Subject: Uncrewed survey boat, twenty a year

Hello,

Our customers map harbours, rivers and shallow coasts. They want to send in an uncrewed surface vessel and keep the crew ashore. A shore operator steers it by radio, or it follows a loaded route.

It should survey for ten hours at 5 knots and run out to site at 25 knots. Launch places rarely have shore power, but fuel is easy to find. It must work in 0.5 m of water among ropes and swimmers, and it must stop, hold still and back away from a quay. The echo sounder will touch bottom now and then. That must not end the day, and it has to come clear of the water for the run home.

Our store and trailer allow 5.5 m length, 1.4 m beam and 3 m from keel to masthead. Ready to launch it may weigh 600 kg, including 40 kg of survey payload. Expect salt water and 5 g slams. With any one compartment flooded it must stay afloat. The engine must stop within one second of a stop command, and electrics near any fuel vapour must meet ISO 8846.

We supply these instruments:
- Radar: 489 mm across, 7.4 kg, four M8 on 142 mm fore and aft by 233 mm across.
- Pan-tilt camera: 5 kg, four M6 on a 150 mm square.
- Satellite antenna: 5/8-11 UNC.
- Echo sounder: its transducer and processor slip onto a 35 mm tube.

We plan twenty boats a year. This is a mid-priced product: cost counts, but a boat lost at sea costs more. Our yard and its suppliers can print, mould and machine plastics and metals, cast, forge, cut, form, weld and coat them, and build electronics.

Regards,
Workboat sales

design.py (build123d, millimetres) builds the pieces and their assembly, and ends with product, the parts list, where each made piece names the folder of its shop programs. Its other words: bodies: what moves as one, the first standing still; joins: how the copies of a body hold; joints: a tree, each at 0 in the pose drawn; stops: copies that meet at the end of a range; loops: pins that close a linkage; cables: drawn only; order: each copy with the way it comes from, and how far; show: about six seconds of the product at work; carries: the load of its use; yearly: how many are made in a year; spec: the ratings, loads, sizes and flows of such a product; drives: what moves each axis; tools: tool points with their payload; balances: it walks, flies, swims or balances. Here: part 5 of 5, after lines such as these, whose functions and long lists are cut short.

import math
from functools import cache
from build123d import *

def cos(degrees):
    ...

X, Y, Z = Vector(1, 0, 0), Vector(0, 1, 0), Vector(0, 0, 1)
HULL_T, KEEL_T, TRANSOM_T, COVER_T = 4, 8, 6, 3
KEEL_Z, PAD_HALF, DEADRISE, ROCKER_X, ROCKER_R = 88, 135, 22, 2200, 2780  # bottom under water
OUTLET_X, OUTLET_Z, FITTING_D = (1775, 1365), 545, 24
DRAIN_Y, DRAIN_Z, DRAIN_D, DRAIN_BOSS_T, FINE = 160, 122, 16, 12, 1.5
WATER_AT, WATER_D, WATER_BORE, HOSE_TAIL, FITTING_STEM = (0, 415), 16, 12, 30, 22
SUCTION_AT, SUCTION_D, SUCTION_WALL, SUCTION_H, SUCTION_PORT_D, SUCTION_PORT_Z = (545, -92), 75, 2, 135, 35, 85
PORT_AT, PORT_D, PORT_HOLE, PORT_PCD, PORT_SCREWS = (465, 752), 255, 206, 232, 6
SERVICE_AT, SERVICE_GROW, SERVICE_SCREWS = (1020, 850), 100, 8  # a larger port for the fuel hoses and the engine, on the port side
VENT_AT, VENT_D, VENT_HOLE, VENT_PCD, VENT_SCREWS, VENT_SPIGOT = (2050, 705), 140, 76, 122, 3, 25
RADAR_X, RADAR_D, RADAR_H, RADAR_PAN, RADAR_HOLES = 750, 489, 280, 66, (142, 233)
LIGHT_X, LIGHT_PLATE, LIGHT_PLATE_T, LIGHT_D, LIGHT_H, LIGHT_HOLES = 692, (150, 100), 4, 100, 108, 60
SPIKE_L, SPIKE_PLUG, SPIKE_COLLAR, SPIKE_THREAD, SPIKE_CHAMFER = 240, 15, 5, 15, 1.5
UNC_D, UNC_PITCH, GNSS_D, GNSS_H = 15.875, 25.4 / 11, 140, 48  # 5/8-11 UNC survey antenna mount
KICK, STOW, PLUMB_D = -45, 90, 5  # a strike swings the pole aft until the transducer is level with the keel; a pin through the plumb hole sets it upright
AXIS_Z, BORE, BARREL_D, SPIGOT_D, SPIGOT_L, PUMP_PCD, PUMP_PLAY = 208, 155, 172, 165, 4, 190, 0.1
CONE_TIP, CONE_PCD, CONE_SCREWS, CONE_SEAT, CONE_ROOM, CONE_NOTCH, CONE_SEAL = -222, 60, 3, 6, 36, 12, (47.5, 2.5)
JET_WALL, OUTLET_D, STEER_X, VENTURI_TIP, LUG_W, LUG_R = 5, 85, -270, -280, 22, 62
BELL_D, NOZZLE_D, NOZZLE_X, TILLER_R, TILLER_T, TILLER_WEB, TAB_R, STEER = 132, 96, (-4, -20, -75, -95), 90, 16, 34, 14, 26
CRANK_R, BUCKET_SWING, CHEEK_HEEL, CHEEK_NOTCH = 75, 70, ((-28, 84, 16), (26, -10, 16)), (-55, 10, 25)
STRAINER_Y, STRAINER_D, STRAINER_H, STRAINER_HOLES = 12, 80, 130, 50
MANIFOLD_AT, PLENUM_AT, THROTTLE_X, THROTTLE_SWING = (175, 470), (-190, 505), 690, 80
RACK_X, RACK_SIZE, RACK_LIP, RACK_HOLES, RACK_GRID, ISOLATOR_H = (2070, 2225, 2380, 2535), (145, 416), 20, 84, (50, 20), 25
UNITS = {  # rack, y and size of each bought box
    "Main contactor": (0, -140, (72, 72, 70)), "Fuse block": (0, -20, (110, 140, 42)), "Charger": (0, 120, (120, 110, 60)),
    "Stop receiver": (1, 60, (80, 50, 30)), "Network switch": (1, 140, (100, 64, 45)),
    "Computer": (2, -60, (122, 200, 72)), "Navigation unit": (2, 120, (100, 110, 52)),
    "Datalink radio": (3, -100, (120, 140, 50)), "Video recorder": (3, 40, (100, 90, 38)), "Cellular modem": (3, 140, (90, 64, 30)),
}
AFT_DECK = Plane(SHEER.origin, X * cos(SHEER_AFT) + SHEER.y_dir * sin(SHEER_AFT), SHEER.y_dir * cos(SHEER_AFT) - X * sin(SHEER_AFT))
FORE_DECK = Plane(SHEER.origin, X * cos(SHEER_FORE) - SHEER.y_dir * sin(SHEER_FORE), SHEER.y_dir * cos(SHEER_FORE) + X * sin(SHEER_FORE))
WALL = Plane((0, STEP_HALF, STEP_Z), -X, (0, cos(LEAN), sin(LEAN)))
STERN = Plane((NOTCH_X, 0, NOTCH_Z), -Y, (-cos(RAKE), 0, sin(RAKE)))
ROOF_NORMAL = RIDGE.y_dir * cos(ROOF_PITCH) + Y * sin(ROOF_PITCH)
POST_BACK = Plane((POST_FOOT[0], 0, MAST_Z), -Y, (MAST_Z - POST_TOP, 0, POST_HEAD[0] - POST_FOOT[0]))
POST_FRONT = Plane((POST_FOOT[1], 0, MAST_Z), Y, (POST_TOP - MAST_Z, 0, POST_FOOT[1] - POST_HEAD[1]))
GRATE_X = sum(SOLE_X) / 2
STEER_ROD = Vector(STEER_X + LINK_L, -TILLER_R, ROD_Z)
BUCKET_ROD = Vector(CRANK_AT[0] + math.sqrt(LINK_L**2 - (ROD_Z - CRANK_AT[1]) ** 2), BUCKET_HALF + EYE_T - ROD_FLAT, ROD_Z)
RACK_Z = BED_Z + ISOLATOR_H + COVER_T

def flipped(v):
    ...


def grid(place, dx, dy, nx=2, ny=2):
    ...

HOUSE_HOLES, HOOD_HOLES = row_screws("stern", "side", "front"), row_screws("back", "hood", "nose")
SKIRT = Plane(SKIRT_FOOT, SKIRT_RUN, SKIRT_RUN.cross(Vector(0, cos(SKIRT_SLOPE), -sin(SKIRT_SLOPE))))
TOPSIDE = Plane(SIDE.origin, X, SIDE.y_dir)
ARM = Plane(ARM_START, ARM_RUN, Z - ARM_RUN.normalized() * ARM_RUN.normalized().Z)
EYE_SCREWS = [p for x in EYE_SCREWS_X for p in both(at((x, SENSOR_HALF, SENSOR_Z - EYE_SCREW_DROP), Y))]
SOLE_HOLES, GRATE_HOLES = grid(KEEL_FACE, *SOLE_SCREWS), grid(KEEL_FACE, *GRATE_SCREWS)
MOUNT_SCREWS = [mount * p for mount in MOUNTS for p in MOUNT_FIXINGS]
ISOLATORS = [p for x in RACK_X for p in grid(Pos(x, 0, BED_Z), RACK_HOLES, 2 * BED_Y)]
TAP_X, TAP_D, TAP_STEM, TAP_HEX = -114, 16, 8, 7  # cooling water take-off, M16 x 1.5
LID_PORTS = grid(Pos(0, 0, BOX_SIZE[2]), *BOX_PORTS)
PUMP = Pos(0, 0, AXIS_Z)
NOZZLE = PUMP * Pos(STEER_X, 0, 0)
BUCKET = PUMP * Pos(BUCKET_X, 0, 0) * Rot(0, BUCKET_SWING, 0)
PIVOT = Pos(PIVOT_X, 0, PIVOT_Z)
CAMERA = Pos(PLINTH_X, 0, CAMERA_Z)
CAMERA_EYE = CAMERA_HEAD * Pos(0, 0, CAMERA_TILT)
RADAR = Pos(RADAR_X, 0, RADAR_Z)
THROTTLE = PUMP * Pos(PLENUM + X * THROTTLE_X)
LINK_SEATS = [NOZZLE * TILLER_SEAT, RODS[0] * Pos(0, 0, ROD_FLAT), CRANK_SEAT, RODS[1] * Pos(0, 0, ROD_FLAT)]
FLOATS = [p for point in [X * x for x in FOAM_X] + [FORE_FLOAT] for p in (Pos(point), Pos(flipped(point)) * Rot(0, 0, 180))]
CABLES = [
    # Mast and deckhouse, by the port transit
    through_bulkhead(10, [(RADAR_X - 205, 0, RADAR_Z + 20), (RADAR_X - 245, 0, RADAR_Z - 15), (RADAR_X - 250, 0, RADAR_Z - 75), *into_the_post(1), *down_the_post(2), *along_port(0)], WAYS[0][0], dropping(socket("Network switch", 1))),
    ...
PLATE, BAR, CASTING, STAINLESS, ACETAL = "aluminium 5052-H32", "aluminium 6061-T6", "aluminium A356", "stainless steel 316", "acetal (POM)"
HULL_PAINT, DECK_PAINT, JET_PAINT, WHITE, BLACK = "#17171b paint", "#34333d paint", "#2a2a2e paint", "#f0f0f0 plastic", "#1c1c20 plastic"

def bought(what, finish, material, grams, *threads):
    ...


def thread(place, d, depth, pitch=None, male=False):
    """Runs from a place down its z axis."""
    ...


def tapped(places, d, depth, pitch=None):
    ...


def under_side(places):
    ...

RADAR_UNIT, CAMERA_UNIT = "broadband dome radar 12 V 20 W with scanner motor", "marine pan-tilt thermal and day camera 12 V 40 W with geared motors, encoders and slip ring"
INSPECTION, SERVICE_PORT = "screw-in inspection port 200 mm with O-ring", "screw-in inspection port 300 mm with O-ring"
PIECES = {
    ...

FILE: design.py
    "Drain plug": bought("drain plug M16 x 1.5 with seal", BLACK, "PA6", 8, thread(Location(), DRAIN_D, DRAIN_D, FINE, True)),
    "Water nipple": bought("barbed hose nipple M16 x 1.5 with slotted screen, for 16 mm hose", "stainless steel", STAINLESS, 45, thread(Location(), TAP_D, TAP_STEM, FINE, True)),
    "Water fitting": bought("barbed bulkhead fitting M24 x 1.5 for 16 mm hose", "stainless steel", STAINLESS, 140, thread(Location(), FITTING_D, FITTING_STEM, FINE, True)),
    "Strainer": bought("raw-water basket strainer for 16 mm hose, 10 bar", BLACK, "PA6-GF30", 450, *tapped(under_side(grid(Location(), 0, STRAINER_HOLES, 1, 2)), 6, 13)),
    "Stop button": bought("ignition-protected emergency stop button IP67, 12 V 5 A, normally closed", "#c0281e plastic", "PA6", 70, thread(Location(), FITTING_D, 20, FINE, True)),
    "Key switch": bought("ignition-protected key switch IP67, 12 V 5 A", BLACK, "PA6", 80, thread(Location(), FITTING_D, 20, FINE, True)),
    "Anode": bought("disc anode 70 mm", "zinc", "zinc", 380),
    "Fuel filler": bought("vented fuel filler with flame screen, for 38 and 16 mm hoses", BLACK, "PA6-GF30", 200),
    "Tank breather": bought("clamp-in roll-over vent valve for 16 mm hose", BLACK, ACETAL, 80),
    "Fill neck": bought("clamp-in tank neck for 38 mm hose", BLACK, "PA6-GF30", 70), "Fuel pump": bought("clamp-in fuel pump and level sender 12 V 5 A, ignition-protected, with filter and anti-siphon valve", BLACK, ACETAL, 500),
    "Inspection ring": bought(INSPECTION, "#34333d plastic", "ASA", 360, thread(Pos(0, 0, 7), PORT_HOLE - 18, 21, 6)),
    "Inspection lid": bought(INSPECTION, "#34333d plastic", "ASA", 420, thread(Pos(0, 0, 7), PORT_HOLE - 18, 19, 6, True)),
    "Service ring": bought(SERVICE_PORT, "#34333d plastic", "ASA", 520, thread(Pos(0, 0, 7), PORT_HOLE + SERVICE_GROW - 18, 21, 6)),
    "Service lid": bought(SERVICE_PORT, "#34333d plastic", "ASA", 900, thread(Pos(0, 0, 7), PORT_HOLE + SERVICE_GROW - 18, 19, 6, True)),
    "Vent": bought("mushroom vent 75 mm with capsize valve", "#44434c plastic", "ASA", 190),
    "Cleat": bought("weld-on cleat 190 mm", "aluminium", BAR, 260), "Pad eye": bought("weld-on pad eye", "aluminium", BAR, 36), "Handle": bought("weld-on handle 180 mm", "aluminium", BAR, 64),
    "Port strake": bought("rubbing strake 32 x 14, cut to length, port", "black rubber", "rubber EPDM", 1700),
    "Starboard strake": bought("rubbing strake 32 x 14, cut to length, starboard", "black rubber", "rubber EPDM", 1700),
    "Radar pan": bought(RADAR_UNIT, "#4a4a52 plastic", "ASA", 3900, *tapped(under_side(grid(Location(), *RADAR_HOLES)), 8, 16)),
    "Radar scanner": bought(RADAR_UNIT, "aluminium", BAR, 2100), "Radar dome": bought(RADAR_UNIT, WHITE, "ASA", 1400),
    "Camera base": bought(CAMERA_UNIT, WHITE, "aluminium A380", 1800), "Camera yoke": bought(CAMERA_UNIT, WHITE, "aluminium A380", 1500), "Camera ball": bought(CAMERA_UNIT, WHITE, "aluminium A380", 1700),
    "Day window": bought(CAMERA_UNIT, "#15151a plastic", "glass", 9), "Thermal window": bought(CAMERA_UNIT, "#15151a plastic", "glass", 30),
    "Laser scanner": bought("laser scanner 12 V 10 W", "#c4c4c6 paint", BAR, 600, *tapped(under_side([Location()]), 6, 12)),
    "Fixed camera": bought("fixed marine camera 12 V 4 W", "#2c2c32 paint", BAR, 700, *tapped([p * Pos(0, 0, -COVER_T) for p in EYE_SCREWS], 5, 10)),
    "Masthead light": bought("all-round LED navigation light 12 V 3 W", "#3c4450 plastic", "PC", 350, *tapped(under_side(grid(Location(), 0, LIGHT_HOLES, 1, 2)), 5, 12)),
    "Satellite antenna": bought("survey GNSS antenna, 5/8-11 UNC", WHITE, "ASA", 400, *tapped(under_side([Location()]), UNC_D, SPIKE_THREAD + 3, UNC_PITCH)),
    "Whip antenna": bought("2.4 GHz glass-fibre antenna", BLACK, "PA6-GF30", 220), "Whip clamp": bought("antenna clamp 20 to 22 mm", "stainless steel", STAINLESS, 45),
    "Stop antenna": bought("868 MHz glass-fibre antenna", BLACK, "PA6-GF30", 220),
    "Cellular antenna": bought("low-profile cellular antenna, M24 x 1.5", BLACK, "ASA", 130, thread(Location(), FITTING_D, FITTING_STEM, FINE, True)),
    "Sounder head": bought("echo sounder processor 12 V 8 W, pole mounted", BLACK, "ASA", 900), "Transducer": bought("200 kHz survey transducer, pole mounted", BLACK, "PA6", 900),
    "Clamp lever": bought("clamping lever M10", BLACK, "zinc", 170, *tapped(under_side([Location()]), 10, 24)),
}


def some(name, *numbers):
    return [f"{name}-{n}" for n in numbers]


def every(name, count, first=1):
    return some(name, *range(first, first + count))


def copy(name):
    return name if name[-1].isdigit() or name[0] == "@" else name + "-1"


def joined(kind, piece, *others):
    return [[copy(piece), copy(other), kind] for other in others]


WHIP_NAMES = {1: "Stop antenna", 2: "Whip antenna"}
# All welds are MIG or TIG fillets and open corner seams; glue is marine polyurethane sealant.
# Every bolt through hull or covers is bedded in that sealant too, and pins, rods, spike and studs take threadlocker; neither is listed
# An anode is bedded round its rim and bonded to the hull by its bolt; a bilge pump clips into a strainer that is glued down
# Bearings and shaft seals are drawn at their nominal size; their grip comes from the seats' limits (k5 on the shaft, N7 in the stator, H8 for seals)
# The 6204's outer ring slides in an H7 bore, so that the shaft is located only once
JOINS = [
    *joined("weld", "Keel plate", "Port bottom", "Starboard bottom", "Transom", "Main bulkhead", "Suction pipe"),
    *[join for name in ("House land", "House rim", "Hood land", "Hood rim") for join in joined("weld", f"{name}-1", f"{name}-2")],
    *[join for name in ("House gasket", "Hood gasket") for join in joined("glue", f"{name}-1", f"{name}-2")],
    *joined("weld", "Port bottom", "Starboard bottom"), *joined("weld", "Port deck", "Starboard deck", "Cable stalk"),
    *[join for k, side in ((1, "Port"), (2, "Starboard")) for join in (
        *joined("weld", f"{side} bottom", f"{side} side", "Transom", "Main bulkhead", "Collision bulkhead", f"{side} engine bed", f"{side} stringer"),
        *joined("weld", f"{side} side", f"{side} deck", "Transom", "Main bulkhead", "Collision bulkhead", f"Spray rail-{k}", f"Handle-{k}"),
        *joined("weld", f"{side} deck", "Transom", "Main bulkhead", f"Stern bar-{k}", f"Side bar-{k}", f"Hood bar-{k}", f"Bow cheek-{k}", f"Cleat-{k}"),
        *joined("weld", f"{side} deck", *some("Cross bar", k, k + 2), f"Nose bar-{k}", f"House land-{k}", f"Hood land-{k}", f"Handle-{k + 2}", f"Pad eye-{k + 2}"),
        *joined("glue", f"{side} deck", f"House gasket-{k}", f"Hood gasket-{k}"), *joined("glue", f"{side} bottom", *some("Float", *range(k, len(FLOATS) + 1, 2))),
        *joined("press", "Roof", f"Clinch nut-{k}"), *joined("press", "Hood top", f"Clinch nut-{k + 2}"),
        *joined("weld", f"{side} engine bed", "Transom", "Main bulkhead", "Tank tray", *some("Mount pad", k, k + 2)), *joined("weld", f"{side} stringer", "Main bulkhead", "Battery tray"),
        *joined("glue", f"{side} side", f"{side} strake"), *joined("glue", "Main bulkhead", f"Cable transit-{k}"), *joined("glue", "Keel plate", f"Bilge pump-{k}"),
        *joined("weld", f"{side} house side", f"House rim-{k}", "Stern panel", "House end", "Roof", "Pedestal front", "Mast step", f"Grab rail-{k}", f"Pad eye-{k}", f"{side} arm"),
        *joined("weld", f"House rim-{k}", "Stern panel", "House end"), *joined("weld", f"{side} arm", f"Aerial staff-{k}"),
        *joined("weld", f"Hood skirt-{k}", f"Hood rim-{k}", "Hood top", "Hood end", "Hood nose"), *joined("weld", f"Hood rim-{k}", "Hood end", "Hood nose"),
        *joined("weld", "Guard hoop", f"Guard foot-{k}", f"Guard stay-{k}"), *joined("weld", f"Guard stay-{k}", f"Guard foot-{k + 2}"), *joined("weld", "Bucket scoop", f"Bucket cheek-{k}"),
        *[j for n in (2 * k - 1, 2 * k) for j in joined("clamp", f"Whip clamp-{n}", f"Aerial staff-{k}", WHIP_NAMES[k])],
        *joined("weld", "Transom", f"Drain boss-{k}"), *joined("weld", "Battery tray", f"Tray end-{k}"), *joined("weld", f"{side} house side", f"Arm doubler-{k}"),
        *joined("glue", "Transom", f"Anode-{k}", f"Guard foot-{k}", f"Guard foot-{k + 2}"), *joined("glue", f"{side} side", f"Bilge outlet-{k}"),
        *joined("glue", f"{side} house side", f"Inspection ring-{k}"), *joined("glue", f"Hood skirt-{k}", f"Vent-{k}"), *joined("glue", "Pole carrier", f"Friction disc-{k}"),
        *joined("press", f"{side} arm", f"Arm gland-{k}"), *joined("press", f"Aerial staff-{k}", f"Staff cap-{k}"),
        *joined("press", "Stator", f"Thrust outer ring-{k}"), *joined("press", "Bearing housing", f"Shaft seal-{k}"),
        *joined("press", "Steering nozzle", f"Pivot bush-{k}"), *joined("press", f"Bucket cheek-{k}", f"Pivot bush-{k + 2}"), *joined("press", f"Link-{k}", f"Pivot bush-{2 * k + 3}", f"Pivot bush-{2 * k + 4}"),
        *joined("tie", f"Tank strap-{k}", "Fuel tank", "Tank tray"), *joined("tie", f"Battery strap-{k}", f"Battery-{k}", "Battery tray"),
    )],
    *joined("weld", "Muffler shelf", "Port engine bed", "Port bottom"), *joined("weld", "Transom", "Exhaust stub"),
    *joined("weld", "Roof", "House end", "Pedestal front", "Plinth front"), *joined("weld", "Mast step", "Stern panel", "Pedestal front"),
    *joined("weld", "Plinth back", "Pedestal front", "Roof", "Plinth front", "Plinth top"), *joined("weld", "Plinth front", "Plinth top"),
    *joined("weld", "Air cowl", "Stern panel", "Cowl cap", "Baffle"), *joined("weld", "Cowl cap", "Stern panel"), *joined("weld", "Hood top", "Hood end", "Hood nose"),
    *joined("weld", "Post front", "Post back", "Mast foot", "Radar plate", "Sensor shelf"), *joined("weld", "Post back", "Mast foot", "Radar plate", "Masthead staff"),
    *joined("weld", "Masthead staff", "Masthead branch", "Staff plug"), *joined("weld", "Masthead branch", "Light plate"),
    *joined("glue", "Cable stalk", "Stalk gland"), *joined("glue", "Intake bed", "Keel plate", "Intake duct"), *joined("glue", "Transom", "Intake duct", "Water fitting"),
    *joined("glue", "Port house side", "Fuel filler", "Service ring", "Cellular antenna"), *joined("glue", "Stern panel", "Vent-3"),
    *joined("clamp", "Fuel tank", "Fill neck", "Fuel pump", "Tank breather"), *joined("clamp", "Throttle body", "Flame arrester"), *joined("clamp", "Exhaust stub", "Exhaust flap"),
    *joined("clamp", "Battery-1", "Control fuse"), *joined("clamp", "Battery-2", "Start fuse"),
    *joined("press", "Pole carrier", "Stop dowel"), *joined("press", "Stator", *every("Hub seal", 3)), *joined("press", "Drive shaft", "Bearing inner ring"), *joined("weld", "Drive shaft", "Rope cutter"),
]


def put(names, way=None, travel=100, **more):
    names = [copy(names)] if isinstance(names, str) else names
    return {"put": names, **({"from": list(way.normalized()), "travel": travel} if way else {}), **more}


def group(name, *steps):
    return {"group": name, "steps": list(steps)}


def to_side(way, k):
    return way if k == 1 else flipped(way)


def linked(k, way):
    """A link is bushed, then pinned at both ends."""
    return [group(f"link {k}", put(f"Link-{k}"), put(every("Pivot bush", 2, 2 * k + 3), -way, 30)), put(f"@link {k}", way, 60), put(every("Pivot pin", 2, 2 * k + 3), way, 60)]

def clinched(name, first):
    """A plate has its two nuts pressed in before it is welded on."""
    return [group(f"{name} with nuts", put(name), *[put(f"Clinch nut-{first + k - 1}", to_side(-ROOF_NORMAL, k), 20) for k in (1, 2)]), put(f"@{name} with nuts", Z)]


def vented(n, fan, way, path):
    """A fan is held up inside, and its vent is screwed to it through the wall."""
    first = (n - 1) * VENT_SCREWS + 1
    return [put(fan, path=[list(move) for move in path]), put(f"Vent-{n}", way), put(every("Vent screw", VENT_SCREWS, first), way), put(every("Vent nut", VENT_SCREWS, first), -way, 25)]


def floated(n, *moves):
    """A pair of floats comes down through the open deck and is slid outboard."""
    return [put(f"Float-{2 * n - 2 + k}", path=[list(to_side(Vector(move), k)) for move in (*moves, Z * 700)]) for k in (1, 2)]


SIDES = ((1, "Port"), (2, "Starboard"))
HOUSE_COUNT, HOOD_COUNT = len(HOUSE_HOLES), len(HOOD_HOLES)
INSIDE_TRANSOM = [[40, 0, 0], [0, 0, 120], [350, 0, 0], [0, 0, 600]]
ORDER = [
    # The hull is plated and welded, then painted
    put("Keel plate"),
    *[put(f"{side} bottom", to_side(Y, k)) for k, side in SIDES],
    group("transom", put("Transom"), put(every("Drain boss", 2), X, 30)), put("@transom", -X), put("Main bulkhead", Z, 700), put("Collision bulkhead", Z, 500),
    *[group(f"{side} bed with pads", put(f"{side} engine bed"), put(some("Mount pad", k, k + 2), -Z, 40)) for k, side in SIDES],
    put("@Port bed with pads", Z, 200), put("@Starboard bed with pads", Z, 200), put(["Port stringer-1", "Starboard stringer-1"], Z, 200),
    put(["Muffler shelf-1", "Tank tray-1", "Battery tray-1", "Suction pipe-1"], Z, 600), put("Exhaust stub", -X),
    *[put(f"Tray end-{k}", to_side(Y, k), 30) for k in (1, 2)],
    *[step for k, side in SIDES for step in (put(f"{side} side", to_side(Y, k)), put([f"Spray rail-{k}", f"Handle-{k}"], to_side(Y, k)))],
    *[step for k, side in SIDES for step in (
        group(f"{side} deck with bars", put(f"{side} deck"), put([f"{bar} bar-{k}" for bar in ("Stern", "Side", "Cross", "Hood", "Nose")] + [f"Cross bar-{k + 2}"], -Z, 60)),
        put(f"@{side} deck with bars", to_side(Vector(0, 0.3, 1), k), 200))],
    *[put([f"House land-{k}", f"Hood land-{k}"], Z) for k in (1, 2)],
    put([*every("Bow cheek", 2), *every("Cleat", 2), *some("Handle", 3, 4), *some("Pad eye", 3, 4), "Cable stalk-1"], Z),
    *[put(f"{side} strake", to_side(Y, k)) for k, side in SIDES],
    put("Stalk gland", Z), put(every("Cable transit", 2), X, 60), put("Grommet-1", -X, 30),
    put([*every("Drain plug", 2), *every("Anode", 2), "Exhaust flap-1"], -X), put(every("Anode bolt", 2), -X), put(every("Anode nut", 2), path=[[40, 0, 0], [400, 0, 200], [0, 0, 600]]),
    *[step for k in (1, 2) for step in (put(f"Bilge outlet-{k}", to_side(TOPSIDE.z_dir, k)), put(f"Outlet nut-{k}", path=[list(to_side(-TOPSIDE.z_dir * 60, k)), list(to_side(Vector(150, -220, 0), k)), [0, 0, 500]]))],
    # Intake, pump and shaft. The pump's bolts draw the intake up to the transom before its bed is poured; the front bearing goes on last, pushed by its inner ring
    group("intake", put("Intake duct"), put("Transom O-ring", -X, 30)), put("@intake", path=[[10, 0, 0], [0, 0, SUCTION_H + 5], [290, 0, 0], [0, 0, 800]]),
    group("carrier", put("Bearing housing"), put("Shaft seal-1", X), put("Shaft seal-2", X)),
    put("Housing O-ring", X, 130), put("@carrier", X), put(every("Housing screw", 4), X), put("Wear ring", -X),
    group("sleeve", put("Seal sleeve"), put("Sleeve O-ring", X, 30)),
    group("rotor", put("Drive shaft"), put("Rope cutter", -X, 200), put("Key-1", Z, 30), put("Impeller", -X, 200), put("@sleeve", -X)), put("@rotor", -X, 700),
    group("stator", put("Stator"), *[put(seal, -X) for seal in every("Hub seal", 3)], *[put([f"Thrust outer ring-{k}", f"Thrust inner ring-{k}"], -X) for k in (1, 2)], put("Water nipple", Z)),
    put("@stator", -X, 150), put("Shaft washer", -X), put("Shaft nut", -X), put(["Bearing outer ring-1", "Bearing inner ring-1"], X), put("Circlip", X),
    group("cone", put("Tail cone"), put("Cone O-ring", X, 30)), put("@cone", -X), put(every("Cone screw", CONE_SCREWS), -X),
    put("Venturi", -X, 150), put(every("Pump washer", 4), -X, 150), put(every("Pump bolt", 4), -X, 200),
    put("Intake bed", in_place="poured"), put("Grate", -Z, 50), put(every("Keel screw", len(SOLE_HOLES + GRATE_HOLES)), -Z, 50),
    put("Water fitting", -X, 60), put("Fitting nut", path=[[90, 0, 0], [0, 0, 40], [300, 0, 0], [0, 0, 600]]),
    # Steering, reverse and guard. The guides' nuts are tightened once the rods are home
    *[group(f"guide {k}", put(f"Rod guide-{k}"), put(f"Rod seal-{k}", -X, 30), put(f"Guide gasket-{k}", X, 30)) for k in (1, 2)], put("@guide 1", -X, 60), put("@guide 2", -X, 60),
    put(every("Guide washer", 2), path=INSIDE_TRANSOM), put(every("Guide nut", 2), path=INSIDE_TRANSOM),
    group("actuators", put("Actuator bridge"), put(every("Actuator shim", 4), Z), put([*every("Actuator case", 2), *every("Actuator rod", 2)], Z), put("Strainer", Z),
          put(every("Actuator screw", 4) + every("Strainer screw", 2), -Z, 40)),
    put("@actuators", path=[[0, 0, 30], [0, 0, 90], [250, 0, 0], [0, 0, 600]]), put(every("Bridge bolt", 4), Z, 60), put(every("Push rod", 2), -X, 300),
    *[put(some("Bridge nut", 3 - k, 5 - k), path=[[0, 0, -22], list(to_side(-Y * 45, k)), [260, 0, 0], [0, 0, 800]]) for k in (1, 2)],
    group("nozzle", put("Steering nozzle"), put("Pivot bush-1", -Z, 30), put("Pivot bush-2", Z, 30)), put("@nozzle", -X, 120), put("Pivot pin-1", Z, 50), put("Pivot pin-2", -Z, 50),
    *linked(1, Z),
    group("bucket", put("Bucket scoop"), put("Bucket cheek-1", Y), put("Bucket cheek-2", -Y), put("Pivot bush-3", -Y, 30), put("Pivot bush-4", Y, 30)),
    put("@bucket", Z, 250), put("Pivot pin-3", Y, 50), put("Pivot pin-4", -Y, 50), *linked(2, Y), put("Crank nut", -Y, 20),
    group("guard", put("Guard hoop"), put(every("Guard stay", 2), -Z), put(every("Guard foot", 4), X)), put("@guard", -X, 700), put(every("Guard bolt", 8), -X, 40),
    put(every("Guard nut", 8), path=[[25, 0, 0], [400, 0, 0], [0, 0, 700]]),
    # Floats, engine, exhaust, tank and pumps
    *floated(1, X * 200, -Y * 115), *floated(4, -Y * 45, Z * 30, -Y * 75, -X * 60), *floated(2, -Y * 115), *floated(3, -Y * 45, Z * 30, -Y * 75), *floated(5, -Y * 35, Z * 45, -Y * 245, X * 130),
    put("Key-2", Z, 30), put("Coupling hub-1", X, 70), put("Set screw-1", Z, 40), *[put(name, X, 40) for name in ("Coupling spider-1", "Coupling spacer", "Coupling spider-2")],
    put(every("Engine mount", 4), Z), put(every("Mount screw", len(MOUNT_SCREWS)), Z, 40), put(every("Engine shim", 4), Z),
    group("engine", put(["Engine-1", "Crankshaft-1"]), put("Key-3", Z, 20), put("Coupling hub-2", -X), put("Set screw-2", Z, 40), put(["Throttle body-1", "Throttle butterfly-1"], -X), put(every("Throttle screw", 2), -X)),
    put("@engine", path=[[30, 0, 0], [0, 0, 900]]), put(every("Mount washer", 4), Z, 60), put(every("Engine bolt", 4), Z, 60), put("Flame arrester", path=[[-40, 0, 0], [0, 0, 400]]), put("Muffler", Z, 600), put(every("Muffler screw", 2), Z, 40),
    put("Bilge pump-1", Z, 700), put("Bilge pump-2", path=[[0, 0, 220], [140, 0, 0], [0, 0, 500]]),
    group("tank", put("Fuel tank"), put(["Fill neck-1", "Fuel pump-1", "Tank breather-1"], Z, 300)), put("@tank", Z, 700), put(every("Tank strap", 2), in_place="tied"),
    # Control bay
    put(every("Battery", 2), path=[[0, 0, 130], [70, 0, 0], [0, 0, 600]]), put(every("Battery strap", 2), in_place="tied"), put(["Control fuse-1", "Start fuse-1"], path=[[0, 0, 30], [70, 0, 0], [0, 0, 500]]),
    put(every("Isolator", len(ISOLATORS)), Z, 60),
    group("lid", put("Control lid"), put(every("Panel socket", len(LID_PORTS)), Z, 30), put(every("Socket nut", len(LID_PORTS)), -Z, 30)),
    group("control box", put("Control box"), put("Control board", Z), put(every("Box screw", 4), Z), put("@lid", Z), put(every("Box screw", 4, 5), Z)),
    *[step for k in range(len(RACK_X)) for step in (
        group(f"rack {k + 1}", put(f"Rack-{k + 1}"), put([f"{name}-1" for name in UNITS if UNITS[name][0] == k], Z),
              put([c for n, name in enumerate(UNITS) if UNITS[name][0] == k for c in every("Unit screw", 2, 2 * n + 1)], -Z, 30),
              *([put("@control box", Z), put(every("Box fixing", 2), -Z, 30)] if k == 1 else [])),
        put(f"@rack {k + 1}", Z, 600))],
    put(every("Rack screw", len(ISOLATORS)), Z, 60),
    # Deckhouse and hood are welded and fitted out aside, then screwed down on their lands; the seam cover goes over the screws between them
    group("deckhouse", put("House rim-1"), put("House rim-2", -Y), put("House end", Z), put("Stern panel", -X),
          *[step for k, side in SIDES for step in (put(f"{side} house side", to_side(Y + Z, k)), put(f"Arm doubler-{k}", path=[list(to_side(-WALL.z_dir * 15, k)), [300, 0, 0]]))],
          *clinched("Roof", 1), put("Pedestal front", Z), put("Mast step", Z), put("Plinth back", Z), put("Plinth front", Z), put("Plinth top", Z),
          group("cowl", put("Air cowl"), put("Baffle", STERN.y_dir, 250), put("Cowl cap", STERN.y_dir)), put("@cowl", STERN.z_dir),
          *[step for k, side in SIDES for step in (put([f"Grab rail-{k}", f"Pad eye-{k}", f"{side} arm-1"], to_side(WALL.z_dir, k)), put(f"Aerial staff-{k}", Z))],
          *[step for k in (1, 2) for step in (
              put([f"Inspection ring-{k}", f"Inspection lid-{k}"], to_side(WALL.z_dir, k)), put(every("Ring screw", PORT_SCREWS, (k - 1) * PORT_SCREWS + 1), to_side(WALL.z_dir, k)),
              put(every("Ring nut", PORT_SCREWS, (k - 1) * PORT_SCREWS + 1), to_side(-WALL.z_dir, k), 25), put(f"Lead grommet-{k}", to_side(-WALL.z_dir, k), 25),
              put(every("Whip clamp", 2, 2 * k - 1), Z, 200), put(WHIP_NAMES[k], Z, 250), put(f"Staff cap-{k}", Z, 30), put(f"Arm gland-{k}", to_side(ARM.x_dir, k), 30))],
          put("Fuel filler", WALL.z_dir), put(every("Filler screw", 3), WALL.z_dir), put(every("Filler nut", 3), -WALL.z_dir, 25), put("Lead grommet-3", -Z, 25),
          put(["Service ring-1", "Service lid-1"], WALL.z_dir), put(every("Ring screw", SERVICE_SCREWS, 2 * PORT_SCREWS + 1), WALL.z_dir), put(every("Ring nut", SERVICE_SCREWS, 2 * PORT_SCREWS + 1), -WALL.z_dir, 25),
          put("Cellular antenna", WALL.z_dir), put("Button nut-3", -WALL.z_dir, 40), *vented(3, "Blower", STERN.z_dir, [-STERN.z_dir * 40]),
          put(["Stop button-1", "Key switch-1"], STERN.z_dir), put(every("Button nut", 2), -STERN.z_dir, 70)),
    group("hood", put("Hood rim-1"), put("Hood rim-2", -Y), put("Hood end", Z), put("Hood nose", Z), *[put(f"Hood skirt-{k}", to_side(SKIRT.z_dir, k)) for k in (1, 2)], *clinched("Hood top", 3),
          *[step for k in (1, 2) for step in vented(k, f"Fan-{k}", to_side(SKIRT.z_dir, k), [to_side(-SKIRT.y_dir * 25, k), to_side(-SKIRT.z_dir * 80, k)])]),
    *[put(f"{cover} gasket-{k}", Z) for cover in ("House", "Hood") for k in (1, 2)], put("@hood", Z, 300), put("@deckhouse", Z, 300),
    *[put(every("Rim screw", HOUSE_COUNT, (k - 1) * HOUSE_COUNT + 1), to_side(AFT_DECK.z_dir, k), 40) for k in (1, 2)],
    *[put(every("Rim screw", HOOD_COUNT, 2 * HOUSE_COUNT + (k - 1) * HOOD_COUNT + 1), to_side(FORE_DECK.z_dir, k), 40) for k in (1, 2)],
    put("Seam cover", Z, 300), *[put(some("Seam screw", k, k + 2), to_side(ROOF_NORMAL, k), 30) for k in (1, 2)],
    # Camera and mast
    put(["Camera base-1", "Camera yoke-1", "Camera ball-1", *every("Day window", 2), "Thermal window-1"], Z), put(every("Camera screw", 4), Z, 30),
    group("mast", put("Mast foot"), put("Post front", Z), put("Post back", -X), put("Sensor shelf", X), put("Radar plate", Z), put("Masthead staff", Z), put("Masthead branch", X), put("Staff plug", Z), put("Light plate", Z),
          put("Mast grommet", POST_BACK.z_dir, 20), put("Grommet-2", Z, 20), put("Lead grommet-4", POST_FRONT.z_dir, 20), put("Antenna spike", Z), put("Satellite antenna", Z), put("Masthead light", Z), put(every("Light screw", 2), -Z, 30),
          put("Laser scanner", X, 200), put("Scanner screw", -Z, 30), put("Fixed camera", -Z, 150), put(some("Fixed camera screw", 1, 3), Y, 30), put(some("Fixed camera screw", 2, 4), -Y, 30)),
    put("@mast", Z), put(every("Mast screw", 4), Z, 40), put(["Radar pan-1", "Radar scanner-1", "Radar dome-1"], Z, 60), put(every("Radar bolt", 4), -Z, 40),
    # Bow unit
    group("pole", put("Pole carrier"), put("Pole", Z, 700), put("Transducer", -Z), put("Sounder head", Z), put([*every("Pole bolt", 2), "Head bolt-1"], -Y), put(every("Pole nut", 3), Y, 30),
          put("Friction disc-1", Y, 30), put("Friction disc-2", -Y, 30)),
    put("@pole", X, 150), put("Pivot bolt", -Y), put("Stop dowel", -Y), put("Clamp lever", Y, 40),
]

ROD_FORCE, ROD_PEAK, ROD_SPEED = 700, 1300, 55
BUCKET_LEVER = CRANK_R * cos(BUCKET_SWING / 2)


def hinge(name, on_body, moves, place, axis, limits=None, **more):
    return {"name": name, "type": "hinge", "on": on_body, "moves": moves, "at": list(place.position), "axis": list(axis), **({"range": limits} if limits else {}), **more}


product = {
    "name": "Uncrewed surface survey vessel",
    "yearly": 20,
    "pieces": PIECES,
    "bodies": {
        "hull": ["Keel plate-1"],
        "rotor": [
            "Drive shaft-1", "Rope cutter-1", "Impeller-1", "Seal sleeve-1", "Sleeve O-ring-1", "Shaft washer-1", "Shaft nut-1", "Crankshaft-1", "Coupling spacer-1", "Bearing inner ring-1",
            *every("Key", 3), *every("Thrust inner ring", 2), *every("Coupling hub", 2), *every("Coupling spider", 2), *every("Set screw", 2),
        ],
        "nozzle": ["Steering nozzle-1", *every("Pivot bush", 2), "Pivot pin-5"],
        "steering link": ["Link-1", *some("Pivot bush", 5, 6)],
        "steering rod": ["Push rod-1", "Actuator rod-1", "Pivot pin-6"],
        "bucket": ["Bucket scoop-1", *every("Bucket cheek", 2), *some("Pivot bush", 3, 4), "Pivot pin-7", "Crank nut-1"],
        "bucket link": ["Link-2", *some("Pivot bush", 7, 8)],
        "bucket rod": ["Push rod-2", "Actuator rod-2", "Pivot pin-8"],
        "butterfly": ["Throttle butterfly-1"],
        "camera yoke": ["Camera yoke-1"],
        "camera ball": ["Camera ball-1", *every("Day window", 2), "Thermal window-1"],
        "scanner": ["Radar scanner-1"],
        "pole": ["Pole carrier-1", "Pole-1", "Transducer-1", "Sounder head-1", "Stop dowel-1", "Head bolt-1", *every("Friction disc", 2), *every("Pole bolt", 2), *every("Pole nut", 3)],
    },
    "joins": JOINS,
    "joints": [
        hinge("impeller", "hull", "rotor", PUMP, -X),
        hinge("steer", "hull", "nozzle", NOZZLE, Z, [-STEER, STEER]),
        {"name": "steering stroke", "type": "slide", "on": "hull", "moves": "steering rod", "at": list(STEER_ROD), "axis": list(X)},
        hinge("steering link", "steering rod", "steering link", LINK_SEATS[1], Z),
        hinge("reverse", "hull", "bucket", BUCKET, -Y, [0, BUCKET_SWING]),
        {"name": "bucket stroke", "type": "slide", "on": "hull", "moves": "bucket rod", "at": list(BUCKET_ROD), "axis": list(X)},
        hinge("bucket link", "bucket rod", "bucket link", LINK_SEATS[3], Y),
        hinge("throttle", "hull", "butterfly", THROTTLE, Y, [0, THROTTLE_SWING]),
        hinge("pan", "hull", "camera yoke", CAMERA, Z),
        hinge("tilt", "camera yoke", "camera ball", CAMERA_EYE, -Plane(CAMERA_EYE).y_dir, [-90, 90]),
        hinge("radar", "hull", "scanner", RADAR, Z),
        hinge("stow", "hull", "pole", PIVOT, -Y, [KICK, STOW], holds_by=["Friction disc-1", "Bow cheek-1"]),
    ],
    "loops": [
        {"between": ["steering link", "nozzle"], "at": list(LINK_SEATS[0].position), "axis": list(Z)},
        {"between": ["bucket link", "bucket"], "at": list(LINK_SEATS[2].position), "axis": list(Y)},
    ],
    "stops": [{"joint": "stow", "at": end, "between": ["Stop dowel-1", "Bow cheek-1"]} for end in (KICK, STOW)],
    "drives": [
        {"joint": "impeller", "by": ["Engine-1", "Crankshaft-1"], "rated": 80, "peak": 84, "speed": 7000 * 6},
        {"joint": "steer", "by": ["Actuator case-1", "Actuator rod-1"], "rated": round(ROD_FORCE * TILLER_R * cos(STEER) / 1000), "peak": round(ROD_PEAK * TILLER_R * cos(STEER) / 1000), "speed": round(math.degrees(ROD_SPEED / TILLER_R)), "brake": True},
        {"joint": "reverse", "by": ["Actuator case-2", "Actuator rod-2"], "rated": round(ROD_FORCE * BUCKET_LEVER / 1000), "peak": round(ROD_PEAK * BUCKET_LEVER / 1000), "speed": round(math.degrees(ROD_SPEED / CRANK_R)), "brake": True},
        {"joint": "throttle", "by": ["Throttle body-1", "Throttle butterfly-1"], "rated": 1.5, "peak": 3, "speed": 200},
        {"joint": "pan", "by": ["Camera base-1", "Camera yoke-1"], "rated": 2, "peak": 3, "speed": 60},
        {"joint": "tilt", "by": ["Camera yoke-1", "Camera ball-1"], "rated": 1, "peak": 1.5, "speed": 45},
        {"joint": "radar", "by": ["Radar pan-1", "Radar scanner-1"], "rated": 0.5, "peak": 1, "speed": 48 * 6},
    ],
    "tools": [{"on": "Rack-3", "at": [RACK_X[2], 0, RACK_Z], "payload_kg": 40}],
    "carries": [{"on": every("Rack", len(RACK_X)), "newtons": 400}],
    "balances": True,
    "cables": CABLES,
    "order": ORDER,
    "show": [
        {"move": {"throttle": 60, "impeller": 720, "radar": 240, "pan": 50, "tilt": 20, "steer": STEER}, "seconds": 1.3},
        {"move": {"impeller": 1800, "radar": 600, "pan": -25, "tilt": -15, "steer": -STEER}, "seconds": 1.6, "light": True},
        {"move": {"throttle": 20, "impeller": 2880, "radar": 1000, "pan": 40, "tilt": 45, "steer": 0, "reverse": BUCKET_SWING}, "seconds": 1.7},
        {"move": {"throttle": 0, "impeller": 3240, "radar": 1440, "pan": 0, "tilt": 0, "reverse": 0, "stow": STOW}, "seconds": 1.7},
    ],
    "spec": {
        "grams": 385000, "volts": 12, "size": [4505, 1204, 2684],
        "hot": {"Exhaust stub-1": 70, "Muffler-1": 70, "Muffler shelf-1": 50},  # the exhaust is water-cooled
        "loads": [{"joint": "impeller", "newton_metres": 84}, {"on": "Impeller-1", "newtons": 5500, "way": list(X)}, {"on": "Bucket scoop-1", "newtons": 1500, "way": list(-X)}],
        "flows": [{"of": "water", "bar": 3, "in": [GRATE_X, 0, KEEL_Z + 10], "out": [VENTURI_TIP + 10, 0, AXIS_Z], "bore": 20}],
    },
}
